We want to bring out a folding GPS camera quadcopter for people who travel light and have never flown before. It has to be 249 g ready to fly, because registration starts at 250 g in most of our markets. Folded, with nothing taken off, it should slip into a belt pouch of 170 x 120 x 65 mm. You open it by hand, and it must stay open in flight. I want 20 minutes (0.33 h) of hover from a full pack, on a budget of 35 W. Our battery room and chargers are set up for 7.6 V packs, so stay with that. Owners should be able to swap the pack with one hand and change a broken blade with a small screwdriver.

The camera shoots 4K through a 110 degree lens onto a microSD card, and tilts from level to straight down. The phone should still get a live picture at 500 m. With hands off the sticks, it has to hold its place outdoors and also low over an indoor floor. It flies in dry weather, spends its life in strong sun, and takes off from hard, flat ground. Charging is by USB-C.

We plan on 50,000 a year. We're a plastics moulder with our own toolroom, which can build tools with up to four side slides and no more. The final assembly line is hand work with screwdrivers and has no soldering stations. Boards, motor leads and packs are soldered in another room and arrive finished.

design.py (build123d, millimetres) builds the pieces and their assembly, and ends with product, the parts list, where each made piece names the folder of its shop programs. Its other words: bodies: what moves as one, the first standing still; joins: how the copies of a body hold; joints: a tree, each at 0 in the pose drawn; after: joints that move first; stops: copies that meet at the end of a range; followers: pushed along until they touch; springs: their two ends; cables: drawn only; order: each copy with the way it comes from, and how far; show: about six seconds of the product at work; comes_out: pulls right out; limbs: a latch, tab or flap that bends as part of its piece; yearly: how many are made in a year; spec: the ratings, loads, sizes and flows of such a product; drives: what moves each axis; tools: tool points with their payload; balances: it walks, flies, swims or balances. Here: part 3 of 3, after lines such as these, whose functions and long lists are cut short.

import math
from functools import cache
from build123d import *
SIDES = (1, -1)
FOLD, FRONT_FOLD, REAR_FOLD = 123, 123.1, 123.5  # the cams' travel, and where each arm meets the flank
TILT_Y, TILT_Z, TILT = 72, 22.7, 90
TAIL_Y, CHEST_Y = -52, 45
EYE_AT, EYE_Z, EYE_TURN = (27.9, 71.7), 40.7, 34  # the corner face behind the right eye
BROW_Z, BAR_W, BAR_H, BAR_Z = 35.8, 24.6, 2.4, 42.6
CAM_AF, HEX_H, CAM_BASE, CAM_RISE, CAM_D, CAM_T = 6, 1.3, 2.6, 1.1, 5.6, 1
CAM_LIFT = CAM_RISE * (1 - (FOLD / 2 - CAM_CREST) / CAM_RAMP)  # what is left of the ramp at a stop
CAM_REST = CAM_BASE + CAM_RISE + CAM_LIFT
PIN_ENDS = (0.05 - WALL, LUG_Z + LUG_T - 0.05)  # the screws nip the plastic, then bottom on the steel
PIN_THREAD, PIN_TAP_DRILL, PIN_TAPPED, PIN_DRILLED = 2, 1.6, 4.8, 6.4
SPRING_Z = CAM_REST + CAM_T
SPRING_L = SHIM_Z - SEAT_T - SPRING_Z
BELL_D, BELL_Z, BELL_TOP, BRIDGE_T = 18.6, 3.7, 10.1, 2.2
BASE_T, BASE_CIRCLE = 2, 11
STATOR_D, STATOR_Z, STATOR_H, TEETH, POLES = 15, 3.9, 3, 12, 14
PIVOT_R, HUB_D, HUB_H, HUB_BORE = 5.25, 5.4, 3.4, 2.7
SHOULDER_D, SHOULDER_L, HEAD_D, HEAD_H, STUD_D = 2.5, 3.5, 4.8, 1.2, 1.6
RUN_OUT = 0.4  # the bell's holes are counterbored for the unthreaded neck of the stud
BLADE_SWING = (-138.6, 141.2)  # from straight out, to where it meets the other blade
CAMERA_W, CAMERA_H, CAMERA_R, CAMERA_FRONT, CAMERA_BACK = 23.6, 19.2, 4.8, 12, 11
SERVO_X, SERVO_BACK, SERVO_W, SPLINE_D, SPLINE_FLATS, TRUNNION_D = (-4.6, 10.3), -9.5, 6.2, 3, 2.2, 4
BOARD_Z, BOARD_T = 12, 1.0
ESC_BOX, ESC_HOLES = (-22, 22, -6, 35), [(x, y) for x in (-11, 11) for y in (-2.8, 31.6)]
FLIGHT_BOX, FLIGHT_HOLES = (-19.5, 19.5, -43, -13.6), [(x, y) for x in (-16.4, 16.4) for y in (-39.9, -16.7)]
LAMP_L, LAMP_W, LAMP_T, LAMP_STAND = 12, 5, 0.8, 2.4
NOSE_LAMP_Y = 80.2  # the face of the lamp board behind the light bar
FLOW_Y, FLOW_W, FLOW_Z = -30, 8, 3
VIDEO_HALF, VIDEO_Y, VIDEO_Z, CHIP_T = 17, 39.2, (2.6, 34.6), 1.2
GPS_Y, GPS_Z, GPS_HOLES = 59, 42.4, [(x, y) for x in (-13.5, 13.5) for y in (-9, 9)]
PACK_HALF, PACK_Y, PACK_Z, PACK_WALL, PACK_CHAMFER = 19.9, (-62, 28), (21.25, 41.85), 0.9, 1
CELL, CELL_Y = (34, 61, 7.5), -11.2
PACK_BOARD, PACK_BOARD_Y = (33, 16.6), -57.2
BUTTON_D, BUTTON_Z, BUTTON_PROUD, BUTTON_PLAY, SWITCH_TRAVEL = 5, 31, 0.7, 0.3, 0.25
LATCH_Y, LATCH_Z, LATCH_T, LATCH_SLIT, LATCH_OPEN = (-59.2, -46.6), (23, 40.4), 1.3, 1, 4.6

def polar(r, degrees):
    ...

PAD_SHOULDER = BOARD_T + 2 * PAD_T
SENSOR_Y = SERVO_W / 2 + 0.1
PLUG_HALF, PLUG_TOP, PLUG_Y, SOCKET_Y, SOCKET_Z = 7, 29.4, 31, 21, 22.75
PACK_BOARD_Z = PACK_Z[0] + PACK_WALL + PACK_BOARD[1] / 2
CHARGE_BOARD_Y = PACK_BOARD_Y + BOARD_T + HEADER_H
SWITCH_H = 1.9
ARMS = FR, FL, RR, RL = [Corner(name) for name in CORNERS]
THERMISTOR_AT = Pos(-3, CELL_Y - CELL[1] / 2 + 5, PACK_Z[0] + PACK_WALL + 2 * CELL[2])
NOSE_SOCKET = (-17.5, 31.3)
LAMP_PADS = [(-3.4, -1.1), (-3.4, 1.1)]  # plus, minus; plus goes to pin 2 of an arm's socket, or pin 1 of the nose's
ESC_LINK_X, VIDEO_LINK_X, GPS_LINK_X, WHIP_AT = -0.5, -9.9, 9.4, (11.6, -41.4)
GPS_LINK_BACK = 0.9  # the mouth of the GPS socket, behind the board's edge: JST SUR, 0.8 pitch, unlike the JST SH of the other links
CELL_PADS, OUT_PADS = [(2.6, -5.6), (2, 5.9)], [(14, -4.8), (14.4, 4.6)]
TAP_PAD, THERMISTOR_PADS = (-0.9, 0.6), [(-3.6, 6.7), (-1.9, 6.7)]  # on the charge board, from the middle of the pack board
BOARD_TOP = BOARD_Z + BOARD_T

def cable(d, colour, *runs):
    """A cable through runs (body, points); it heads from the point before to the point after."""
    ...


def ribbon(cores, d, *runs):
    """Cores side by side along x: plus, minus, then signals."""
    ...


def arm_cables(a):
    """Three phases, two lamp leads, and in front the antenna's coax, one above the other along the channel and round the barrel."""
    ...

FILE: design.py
def body_cables():
    plug, edge, tail = BOARD_TOP + 1.4, FLIGHT_BOX[3] - 1, FLIGHT_BOX[2] + 1
    links = [
        *ribbon(6, 0.8, ("frame", [(ESC_LINK_X, ESC_BOX[2] + 1, plug), (ESC_LINK_X, (ESC_BOX[2] + 1 + edge) / 2, plug + 2.4), (ESC_LINK_X, edge, plug)])),
        *ribbon(5, 0.8, ("frame", [(-11, VIDEO_Y - 2.4, 17.8), (-10.6, 29, 18.2), (-7, 24, 18.2), (-7, 0, 18.2), (VIDEO_LINK_X, -8, plug + 1.6), (VIDEO_LINK_X, edge, plug)])),
        cable(1.4, "grey rubber", ("frame", [(13.3, GPS_Y - 4, 44.8), (16.5, 50, 45.4), (20.2, 43, 43), (20.8, 39.9, 37), (20.8, 39.9, 25), (19, 35.5, 18.6), (11, 29, 18.2), (7.6, 23, 18.2), (7.6, 0, 18.2),
                                             (GPS_LINK_X, -8, plug + 1.6), (GPS_LINK_X, FLIGHT_BOX[3] - GPS_LINK_BACK, BOARD_TOP + 0.9)])),
        *ribbon(4, 0.8, ("frame", [(0, tail, plug), (0, -45, plug), (0, -48.4, 11.4), (0, -45, 8.4), (0, -39.5, 7.7), (0, FLOW_Y - 5, FLOW_Z + 4.5)])),
        cable(0.6, "grey rubber", ("frame", [(*WHIP_AT, BOARD_TOP), (WHIP_AT[0], -42.4, 15.8), (11, -46, 17.6), (6, -49, 17.8), (-12, -49, 17.8)]))]
    x, y = NOSE_SOCKET
    for (u, v), colour in zip(LAMP_PADS, ("red rubber", "black rubber")):
        links.append(cable(0.5, colour, ("frame", [(-u, NOSE_LAMP_Y - LAMP_T, BAR_Z + v), (-u, 76, BAR_Z + v - 0.4), (1, 71, 39.6 + v / 3), (-6, 58, 39 + v / 3), (-11, 46.5, 39.4 + v / 3), (-18.2, 43.4, 40 + v / 3),
                                                   (-20.8, 40 + v / 2, 37), (-20.8, 40 + v / 2, 24), (-19.6 - v / 2, 38, 17), (x - v / 2, y + 5, plug), (x - v / 2, y + 2.6, plug)])))
    # The camera's 20-way micro-coax bundle (four MIPI lanes, clock, I2C, supplies) and the servo's lead hang in a loop, which is at its tautest with the camera level
    front, out = VIDEO_Y + BOARD_T, TILT_Z - CAMERA_H / 2

    def camera_lead(x, start, end, socket):
        return (("camera", [*start, (x, TILT_Y - 1.6, out + 1.4), (x, TILT_Y - 2.6, out - 1.3)]),
                ("frame", [(x - 0.5, 64.5, 8.6), (x - 1.5, 57, 9.6), (end, 51.6, 14.6), (end, 49.8, 20), (end, 46.4, 23.7), (end, front + socket, 23.7)]))

    links.append(cable(1.6, "black rubber", *camera_lead(2.4, [(1, TILT_Y + SENSOR_Y - 1.2, TILT_Z - 5.9)], -2, 1.6)))
    links += ribbon(3, 0.45, *camera_lead(5, [(5, TILT_Y - 3, TILT_Z - SERVO_W / 2 - 0.2)], 5.5, 2.4))
    back, charger, cells = PACK_BOARD_Y + BOARD_T, CHARGE_BOARD_Y + BOARD_T, CELL_Y - CELL[1] / 2
    low, high = PACK_Z[0] + PACK_WALL + CELL[2] / 2, PACK_Z[0] + PACK_WALL + 1.5 * CELL[2]
    link = (-3.5, cells - 2.2, (low + high) / 2)
    for (x, z), level, colour in zip(CELL_PADS, (low, high), ("black rubber", "red rubber")):
        links.append(cable(1.4, colour, ("pack", [(3.5, cells, level), (x, back + 5, PACK_BOARD_Z + z), (x, back, PACK_BOARD_Z + z)])))
    x, z = TAP_PAD
    links.append(cable(0.8, "white rubber", ("pack", [link, (x, charger + 3, PACK_BOARD_Z + z), (x, charger, PACK_BOARD_Z + z)])))
    links.append(cable(1.4, "grey rubber", ("pack", [(link[0], cells, low), link, (link[0], cells, high)])))  # joins the cells in series
    for side, (x, z) in zip((-1, 1), THERMISTOR_PADS):
        bead = THERMISTOR_AT.position + (side * 0.4, -1, 1)
        links.append(cable(0.4, "grey rubber", ("pack", [bead, (bead.X, cells - 2, bead.Z), (x, charger + 3, PACK_BOARD_Z + z), (x, charger, PACK_BOARD_Z + z)])))
    # Plus and minus run side by side, so that their fields cancel at the compass
    for (x, z), lane, colour in zip(OUT_PADS, (26, 27.5), ("black rubber", "red rubber")):
        z = PACK_BOARD_Z + z
        links.append(cable(1.4, colour, ("pack", [(x, back, z), (x, back + 3, (2 * z + lane) / 3), (16, -47, lane), (17.8, -42, lane), (17.85, -30, lane), (17.85, 12, lane), (17.7, 20.4, lane), (13, 24.2, lane),
                                                  (PLUG_HALF, 24, lane)])))
    return links


# What the product is made of, and how it moves

def copies(name, *numbers):
    return [f"{name}-{n}" for n in numbers]


def three(name, n):
    return copies(name, 3 * n - 2, 3 * n - 1, 3 * n)


def moulded(name, finish="#3f4549 plastic", material="ASA"):
    return {"folder": name.lower().replace(" ", "_"), "material": material, "finish": finish}


def bought(name, finish, material, grams, **more):
    return {"bought": name, "finish": finish, "material": material, "grams": grams, **more}


def put(names, way, travel=12):
    return {"put": [names] if isinstance(names, str) else names, "from": list(way), "travel": travel}


def arm_name(a):
    return f"{a.name.capitalize()} arm-1"


def cover_name(a):
    return f"{a.name.capitalize()} {'leg' if a.end > 0 else 'foot'}-1"


def blade_names(a):
    first = 1 if a.end > 0 else 3
    return copies("Anticlockwise blade" if a.hand > 0 else "Clockwise blade", first, first + 1)


def stator_names(n):
    return [f"Motor base-{n}", f"Stator core-{n}", f"Windings-{n}", *copies("Bearing outer ring", 2 * n - 1, 2 * n)]


def rotor_names(n):
    return [f"Motor bell-{n}", f"Flux ring-{n}", f"Magnets-{n}", f"Motor shaft-{n}", *copies("Bearing inner ring", 2 * n - 1, 2 * n)]


def within_half_turn(degrees):
    return (degrees + 180) % 360 - 180


def blades_out(a):
    """The joint values at which both blades stand straight out."""
    return {f"{a.name} blade {k + 1}": -within_half_turn(heading - a.screw - 180 * k) for k, heading in enumerate(a.blades)}


def stowed(a, turns=0):
    """The joint values at which the blades lie side by side along their arm."""
    heading = a.heading + 180 - a.hand * (2 if a.end > 0 else 6)
    first = -90 if a is FR else 90
    swing = {name: angle + first * s for (name, angle), s in zip(blades_out(a).items(), SIDES)}
    return {**swing, f"{a.name} rotor": within_half_turn(heading - first - a.screw) + a.hand * 360 * turns}


def fold(a):
    return FRONT_FOLD if a.end > 0 else REAR_FOLD


def blade_joints(a):
    """Each blade swings on its screw until it meets the other; spinning throws it straight out."""
    out = list(blades_out(a).items())
    return [{"name": name, "type": "hinge", "on": f"{a.name} rotor", "moves": name, "at": pivot.position + (0, 0, HUB_H / 2), "axis": [0, 0, 1],
             "range": sorted(angle + a.hand * swing for swing in BLADE_SWING), "after": dict([other]), "holds_by": "load"}
            for (name, angle), other, pivot in zip(out, reversed(out), a.pivots)]


def arm_joints(a, n):
    first = stowed(a) if a.end < 0 else {**stowed(a), **stowed(rear := RR if a.side > 0 else RL), f"{rear.name} fold": REAR_FOLD}
    arm, rotor = f"{a.name} arm", f"{a.name} rotor"
    return [{"name": f"{a.name} fold", "type": "hinge", "on": "frame", "moves": arm, "at": a.point(0, 0, 4), "axis": [0, 0, -a.hand], "range": [0, fold(a)], "after": first,
             "holds_by": [f"Sliding cam-{n}", f"Fixed cam-{n}"], "lifted": True},
            {"name": f"{a.name} cam", "type": "slide", "on": arm, "moves": f"{a.name} cam", "at": a.hinge(CAM_REST).position, "axis": [0, 0, 1], "range": [-CAM_LIFT, CAM_RISE - CAM_LIFT + 0.1]},
            {"name": rotor, "type": "hinge", "on": arm, "moves": rotor, "at": a.rotor.position + (0, 0, STATOR_Z), "axis": [0, 0, 1]},
            *blade_joints(a)]


def arm_bodies(a, n):
    fixed = [arm_name(a), cover_name(a), f"Arm lens-{n}", f"Lamp board-{n}", f"Cable grommet-{n}", f"Hinge spring-{n}", *stator_names(n), *three("Motor screw", n), *three("Small screw", n)]
    return {f"{a.name} arm": fixed + [f"Antenna-{n}"] * (a.end > 0), f"{a.name} cam": [f"Sliding cam-{n}"], f"{a.name} rotor": rotor_names(n) + copies("Blade screw", 2 * n - 1, 2 * n),
            **{f"{a.name} blade {k}": [name] for k, name in enumerate(blade_names(a), 1)}}


ABOVE, BELOW, AHEAD, ASTERN = (0, 0, 1), (0, 0, -1), (0, 1, 0), (0, -1, 0)


def arm_steps(a, n):
    lid = [{"put": [cover_name(a)]}, put(f"Arm lens-{n}", ABOVE), put(f"Lamp board-{n}", ABOVE), put(f"Cable grommet-{n}", ABOVE), *[put(f"Antenna-{n}", ABOVE, 45)] * (a.end > 0)]
    # A press seats the fixed cam on the pin against the spring, crest on crest; the arm is then offered to its seat at mid travel
    hinge = [put(f"Hinge shim-{n}", ABOVE), put(f"Hinge pin-{n}", ABOVE, 20), *(put(f"{name}-{n}", BELOW, 16) for name in ("Hinge spring", "Sliding cam", "Fixed cam"))]
    return [{"group": f"{a.name} cover", "steps": lid},
            {"group": f"{a.name} arm", "steps": [{"put": [arm_name(a)]}, *hinge, put(stator_names(n) + rotor_names(n), ABOVE), put(three("Motor screw", n), BELOW),
                                                 put(f"@{a.name} cover", BELOW), put(three("Small screw", n), BELOW)]}]


def eye_steps(n, side):
    out = (*polar(1, 90 - side * EYE_TURN), 0)
    return [put(f"Eye bezel-{n}", out), put(f"Eye lens-{n}", out)]


def spinning(turns):
    return {f"{a.name} rotor": a.hand * 360 * turns for a in ARMS}


LATCHES = {"right latch": 1, "left latch": -1}
NUMBERED = [(a, n) for n, a in enumerate(ARMS, 1)]
FOUR = (1, 2, 3, 4)
MOTOR, SERVO, SWITCH, GPS = "brushless outrunner motor 1503, 2500 rpm/V, 7.6 V 3.5 A", "2 g micro servo 5 V, 200:1 gears", "tact switch 4.2 x 2.8", "GPS and compass module 3.3 V"
CAMERA_COPIES = [f"{name}-1" for name in ("Camera front", "Camera back", "Camera bezel", "Camera glass", "Camera module", "Servo case")] + copies("Small screw", 13, 14)
PACK_COPIES = [f"{name}-1" for name in ("Pack case", "Pack lid", "Pack board", "Charge board", "Board header", "Switch body", "Battery socket", "Thermistor")] + copies("Cell", 1, 2)

product = {
    "name": "Folding 249 g GPS camera quadcopter",
    "yearly": 50000,
    "pieces": {
        **{name: moulded(name) for name in ("Belly", "Chassis", "Top cover", "Front right arm", "Front left arm", "Rear right arm", "Rear left arm",
                                            "Front right leg", "Front left leg", "Rear right foot", "Rear left foot", "Eye bezel")},
        **{name: moulded(name, "#1d1f21 plastic") for name in ("Camera front", "Camera back", "Right cradle", "Left cradle")},
        **{name: moulded(name, "#0c0c0d plastic", "PC-ABS") for name in ("Pack case", "Pack lid", "Power button")},
        **{name: moulded(name, "#464d53 plastic", "PA6-GF30") for name in ("Clockwise blade", "Anticlockwise blade")},
        **{name: moulded(name, "white plastic", "acetal (POM)") for name in ("Fixed cam", "Sliding cam")},
        "Eye lens": moulded("Eye lens", "#101112 plastic", "PC"),
        "Light bar": moulded("Light bar", "#7d848b plastic", "PC"),
        "Arm lens": moulded("Arm lens", "clear", "PC"),
        "Camera bezel": moulded("Camera bezel", "chrome", "ABS"),
        "Damper": moulded("Damper", "black rubber", "silicone"),
        "Cable grommet": moulded("Cable grommet", "black rubber", "TPU"),
        "Blade screw": {"folder": "blade_screw", "material": "bolt steel 23MnB4", "finish": "nickel",
                        "threads": [{"male": True, "d": STUD_D, "pitch": 0.35, "from": [0, 0, 0], "to": [0, 0, -BRIDGE_T]}]},
        "Hinge pin": {"folder": "hinge_pin", "material": "cold-heading steel C10C", "finish": "nickel",
                      "threads": [{"male": False, "d": PIN_THREAD, "pitch": 0.4, "from": [0, 0, z], "to": [0, 0, z + way * PIN_TAPPED]} for z, way in zip(PIN_ENDS, SIDES)]},
        "Hinge spring": {"folder": "hinge_spring", "material": "spring steel", "finish": "steel"},
        "GPS shield": {"folder": "gps_shield", "material": "aluminium 1050-H14", "finish": "aluminium"},
        "Heat spreader": {"folder": "heat_spreader", "material": "aluminium 1050-H14", "finish": "aluminium"},
        **{name: {"folder": name.lower().replace(" ", "_"), "material": "FR4", "finish": "green"} for name in ("Speed controller", "Flight board", "Pack board", "Charge board", "Lamp board")},
        "Motor base": bought(MOTOR, "aluminium", "aluminium", 0.5, threads=[{"male": False, "d": 1.6, "pitch": 0.35, "from": [*polar(BASE_CIRCLE / 2, 120 * k), 0], "to": [*polar(BASE_CIRCLE / 2, 120 * k), BASE_T]} for k in range(3)]),
        "Stator core": bought(MOTOR, "#4f7a45 paint", "electrical steel M270-35A", 1.7),
        "Windings": bought(MOTOR, "copper", "copper", 2.3),
        "Bearing outer ring": bought(MOTOR, "steel", "steel", 0.09),
        "Bearing inner ring": bought(MOTOR, "steel", "steel", 0.06),
        "Motor bell": bought(MOTOR, "aluminium", "aluminium", 0.75, threads=[{"male": False, "d": STUD_D, "pitch": 0.35, "from": [s * PIVOT_R, 0, BELL_TOP - RUN_OUT], "to": [s * PIVOT_R, 0, BELL_TOP - BRIDGE_T]} for s in SIDES]),
        "Flux ring": bought(MOTOR, "nickel", "steel", 1.65),
        "Magnets": bought(MOTOR, "nickel", "NdFeB", 1),
        "Motor shaft": bought(MOTOR, "steel", "steel", 0.2),
        "Servo case": bought(SERVO, "black plastic", "plastic", 1.9),
        "Servo output": bought(SERVO, "white plastic", "acetal", 0.1),
        "Camera module": bought("4K MIPI camera module 3.3 V with M7 lens, 110 deg", "#22262b plastic", "plastic", 1.6),
        "Camera glass": bought("cover glass 18.2 x 14.4 x 0.7", "clear", "glass", 0.5),
        "Flow camera": bought("optical flow camera module 3.3 V", "black plastic", "plastic", 1),
        "Video board": bought("5 GHz video link module with microSD socket, 5 V 1.5 W", "#1c3f6e paint", "FR4", 5),
        "GPS board": bought(GPS, "#1a1a1a paint", "FR4", 2),
        "GPS patch": bought(GPS, "#d9b89a paint", "ceramic", 5.5),
        "Antenna": bought("5 GHz sleeve antenna", "brass", "brass", 0.4),
        "Battery plug": bought("blade battery plug, 4 pins, 15 A", "black plastic", "plastic", 1.6),
        "Battery socket": bought("blade battery socket, 4 pins, 15 A", "black plastic", "plastic", 1),
        "Cell": bought("lithium polymer pouch cell 753461, 3.8 V 1600 mAh 10 C", "aluminium", "lithium polymer", 31),
        "Board header": bought("pin header 2 x 3, 1.27 pitch, 2.5 spacer, 1 A", "black plastic", "plastic", 0.1),
        "Thermistor": bought("NTC bead thermistor 10k, with leads", "black plastic", "plastic", 0.05),
        "Switch body": bought(SWITCH, "steel", "plastic", 0.05),
        "Switch plunger": bought(SWITCH, "black plastic", "plastic", 0.01),
        "Board pad": bought("silicone grommet 4.4 x 2.4 for a 3.2 hole", "black rubber", "silicone", 0.02),
        "Pad screw": bought("shoulder screw for plastics 1.4 x 4, shoulder 2.4 x 2.2", "steel", "steel", 0.2,
                            threads=[{"male": True, "d": 1.4, "pitch": -0.63, "from": [0, 0, -PAD_SHOULDER], "to": [0, 0, -PAD_SHOULDER - 4]}]),
        "Hinge shim": {"bought": "NYLON M3"},
        "Hinge screw": {"bought": "ISO7045 M2x4"},
        "Shell screw": {"bought": "TAPPING 1.7x6"},
        "Board screw": {"bought": "TAPPING 1.4x5"},
        "Small screw": {"bought": "TAPPING 1.4x4"},
        "Motor screw": {"bought": "ISO7045 M1.6x3"}},
    "bodies": {"frame": ["Belly-1"], **{body: names for a, n in NUMBERED for body, names in arm_bodies(a, n).items()},
               "camera": CAMERA_COPIES, "pack": PACK_COPIES, "button": ["Power button-1"], "plunger": ["Switch plunger-1"]},
    "joins": [
        *([f"Eye bezel-{n}", "Chassis-1", "glue"] for n in (1, 2)), *([f"Eye lens-{n}", f"Eye bezel-{n}", "glue"] for n in (1, 2)),
        ["Light bar-1", "Top cover-1", "glue"], ["Lamp board-5", "Chassis-1", "glue"], *([f"Fixed cam-{n}", f"Hinge pin-{n}", "press"] for n in FOUR),
        *([f"Arm lens-{n}", cover_name(a), "glue"] for a, n in NUMBERED), *([f"Lamp board-{n}", f"Arm lens-{n}", "glue"] for n in FOUR),
        *([f"Antenna-{n}", cover_name(a), "glue"] for a, n in NUMBERED[:2]), *([f"Cable grommet-{n}", cover_name(a), "glue"] for a, n in NUMBERED),
        ["Camera bezel-1", "Camera front-1", "glue"], ["Camera glass-1", "Camera front-1", "glue"], ["Camera module-1", "Camera front-1", "glue"], ["Servo case-1", "Camera back-1", "glue"],
        ["Servo output-1", "Right cradle-1", "press"],  # the flats carry the torque and the left cradle keeps them in; the fit only takes out their play
        *([f"Damper-{n}", other, "snap"] for n in FOUR for other in ("Chassis-1", "Right cradle-1" if n < 3 else "Left cradle-1")),  # foot pushed in, head pulled through by its tail
        ["Flow camera-1", "Belly-1", "glue"], ["Heat spreader-1", "Video board-1", "glue"], ["Battery plug-1", "Speed controller-1", "solder"],
        ["Pack lid-1", "Pack case-1", "weld"],  # ultrasonic; the ridge that melts away is not drawn
        # The cells lie on double-sided foam tape, with room above them to swell
        ["Cell-1", "Pack case-1", "glue"], ["Cell-2", "Cell-1", "glue"], ["Thermistor-1", "Cell-2", "glue"], ["Battery socket-1", "Pack case-1", "glue"],
        *([name, "Pack board-1", "solder"] for name in ("Switch body-1", "Board header-1")), ["Board header-1", "Charge board-1", "solder"]],
    "joints": [
        *(joint for a, n in NUMBERED for joint in arm_joints(a, n)),
        {"name": "camera tilt", "type": "hinge", "on": "frame", "moves": "camera", "at": [0, TILT_Y, TILT_Z], "axis": [-1, 0, 0], "range": [0, TILT]},
        {"name": "battery", "type": "slide", "on": "frame", "moves": "pack", "at": [0, CELL_Y, BUTTON_Z], "axis": list(ASTERN), "range": [0, PACK_Y[1] - TAIL_Y], "comes_out": True, "after": dict.fromkeys(LATCHES, LATCH_OPEN)},
        {"name": "power button", "type": "slide", "on": "pack", "moves": "button", "at": [0, PACK_Y[0], BUTTON_Z], "axis": list(AHEAD), "range": [0, BUTTON_PLAY + SWITCH_TRAVEL]},
        {"name": "switch", "type": "slide", "on": "pack", "moves": "plunger", "at": [0, PACK_BOARD_Y - SWITCH_H, BUTTON_Z], "axis": list(AHEAD), "range": [0, SWITCH_TRAVEL]}],
    "limbs": [{"name": name, "of": "Pack case-1", "box": [[x, y, z] for x, y, z in zip(sorted((s * (PACK_HALF - 1.8), s * (PACK_HALF + 3))), (LATCH_Y[0] - 0.3, LATCH_Y[1] + 0.3), (LATCH_Z[0], LATCH_Z[1] + 0.2))],
               "at": [s * (PACK_HALF - 0.75), sum(LATCH_Y) / 2, LATCH_Z[0]], "axis": [0, -s, 0], "range": [0, LATCH_OPEN]} for name, s in LATCHES.items()],
    "stops": [*({"joint": f"{a.name} fold", "at": at, "between": [arm_name(a), "Chassis-1" if a.end > 0 else "Belly-1"]} for a in ARMS for at in (0, fold(a))),
              *({"joint": joint["name"], "at": at, "between": blade_names(a)} for a in ARMS for joint in blade_joints(a) for at in joint["range"]),
              {"joint": "battery", "at": 0, "between": ["Pack case-1", "Chassis-1"]},
              {"joint": "power button", "at": 0, "between": ["Power button-1", "Pack case-1"]},
              {"joint": "switch", "at": SWITCH_TRAVEL, "between": ["Switch plunger-1", "Switch body-1"]}],
    "followers": [*({"joint": f"{a.name} cam", "between": [f"Sliding cam-{n}", f"Fixed cam-{n}"], "toward": -1} for a, n in NUMBERED),
                  {"joint": "switch", "between": ["Switch plunger-1", "Power button-1"], "toward": -1}],
    "springs": [{"copy": f"Hinge spring-{n}", "from": [f"{a.name} cam", a.hinge(SPRING_Z).position], "to": [f"{a.name} arm", a.hinge(SPRING_Z + SPRING_L).position]} for a, n in NUMBERED],
    # The motors give their peak torque up to 14 000 rpm; the blades take it at 11 000 rpm (1.3 N a rotor), and hover at 7500 rpm and 6 mN m
    "drives": [*({"joint": f"{a.name} rotor", "by": [f"Stator core-{n}", f"Motor bell-{n}"], "rated": 0.008, "peak": 0.013, "speed": 14000 * 6} for a, n in NUMBERED),
               {"joint": "camera tilt", "by": ["Servo case-1", "Servo output-1"], "rated": 0.01, "peak": 0.02, "speed": 30}],

    "tools": [{"on": "Camera glass-1", "at": [0, TILT_Y + CAMERA_FRONT, TILT_Z], "payload_kg": 0}],
    "balances": True,
    # Rails
    # 7.6 V, 15 A peak: two cells, the pack board's protector (18 A), 20 A fuse and switch, two 20 AWG leads, blade socket and plug, speed controller.
    #   Its shunt tells the four bridges the whole current; they cut their duty to keep it to 15 A, and shut off a rotor that draws current without turning.
    #   Each motor: its own bridge of six transistors (12 A), a five-way locking plug and three 26 AWG leads, 3.5 A peak. Five lamps: one low-side switch, two leads each, 8 mA on a full pack.
    # 5 V, 1.5 A in: USB-C socket under the pack, on the charge board, which balances the two cells and watches their thermistor; a six-pin header joins it to the pack board.
    # 5 V, 1 A: step-down converter on the flight board, fed through the six-way link. Video board by the five-way link;
    #   it passes power and pulses on to the tilt servo, and feeds the camera module by the 20-way bundle and the two antennas in the legs.
    # 3.3 V, 0.3 A: regulator on the flight board. Processor, inertial sensor, barometer, 2.4 GHz radio with its whip;
    #   GPS and compass by a six-way link of a finer series, which fits no other socket; flow camera by the four-way link.
    # Stop: the pack's button opens its switch and cuts every drive; disarming by radio puts the four bridges to sleep.
    "cables": [*(c for a in ARMS for c in arm_cables(a)), *body_cables()],
    "order": [
        *(step for a, n in NUMBERED for step in arm_steps(a, n)),
        # the leads of the GPS and the nose lamp are plugged into the boards first, and fed up through the nose as the chassis comes down
        {"group": "camera front", "steps": [{"put": ["Camera front-1"]}, put("Camera module-1", ASTERN), put("Camera bezel-1", AHEAD), put("Camera glass-1", AHEAD)]},
        {"group": "camera", "steps": [{"put": ["Camera back-1"]}, put(["Servo case-1", "Servo output-1"], AHEAD), put("@camera front", AHEAD), put(copies("Small screw", 13, 14), ASTERN),
                                      put("Right cradle-1", (1, 0, 0), 20), put("Left cradle-1", (-1, 0, 0), 20), put(copies("Small screw", 15, 16), (-1, 0, 0), 20), put(copies("Damper", *FOUR), ABOVE)]},
        {"group": "chassis", "steps": [{"put": ["Chassis-1"]}, *eye_steps(1, 1), *eye_steps(2, -1), put("GPS shield-1", ABOVE), put(["GPS board-1", "GPS patch-1"], ABOVE),
                                       put(copies("Small screw", 17, 18, 19, 20), ABOVE)]},
        {"group": "cover", "steps": [{"put": ["Top cover-1"]}, put("Light bar-1", ASTERN, 8)]},
        {"group": "video", "steps": [{"put": ["Video board-1"]}, put("Heat spreader-1", AHEAD)]},
        {"group": "speed controller", "steps": [{"put": ["Speed controller-1"]}, put("Battery plug-1", ABOVE)]},
        {"group": "flight board", "steps": [{"put": ["Flight board-1"]}, put(copies("Board pad", *FOUR), ABOVE)]},
        {"group": "pack board", "steps": [{"put": ["Pack board-1"]}, put(["Switch body-1", "Switch plunger-1"], ASTERN), put("Board header-1", AHEAD), put("Charge board-1", AHEAD)]},
        {"group": "pack", "steps": [{"put": ["Pack case-1"]}, put("Power button-1", AHEAD), put("@pack board", ABOVE, 25), put("Battery socket-1", ABOVE, 25), put("Cell-1", ABOVE, 25), put("Cell-2", ABOVE, 25),
                                    put("Thermistor-1", ABOVE), put("Pack lid-1", ABOVE)]},
        {"put": ["Belly-1"]}, put("Flow camera-1", ABOVE, 40), put("@video", ABOVE, 40), put("@speed controller", ABOVE, 30), put("@flight board", ABOVE, 30),
        put(copies("Board screw", *FOUR), ABOVE, 30), put(copies("Pad screw", *FOUR), ABOVE, 30),
        *(step for a, n in NUMBERED for step in (put(f"@{a.name} arm", ABOVE, 25), put(f"Hinge screw-{n}", BELOW))),
        put("@chassis", ABOVE, 40), put(copies("Hinge screw", 5, 6), ABOVE), put(copies("Shell screw", *FOUR), BELOW, 22), put("Lamp board-5", ABOVE), put("@camera", BELOW, 50),
        put("@cover", ABOVE, 20), put(copies("Small screw", 21, 22), BELOW), put(copies("Shell screw", 5, 6), BELOW),
        *(put([blade_names(a)[k] for a in ARMS], ABOVE) for k in (0, 1)), put(copies("Blade screw", *range(1, 9)), ABOVE), put("@pack", ASTERN, 85)],
    "show": [
        {"move": {**spinning(1), **{name: angle for a in ARMS for name, angle in blades_out(a).items()}}, "seconds": 0.8, "steady": True},
        {"light": True, "move": {**spinning(5), "camera tilt": TILT}, "seconds": 1.4, "steady": True},
        {"move": {**spinning(8), "camera tilt": 0}, "seconds": 1.1, "steady": True},
        {"move": {name: angle for a in ARMS for name, angle in stowed(a, 9).items()}, "seconds": 0.8},
        {"move": {f"{a.name} fold": REAR_FOLD for a in (RR, RL)}, "seconds": 1},
        {"move": {f"{a.name} fold": FRONT_FOLD for a in (FR, FL)}, "seconds": 1}],
    "spec": {"grams": 249, "volts": 7.6, "watts": 35, "run_hours": 0.33}}
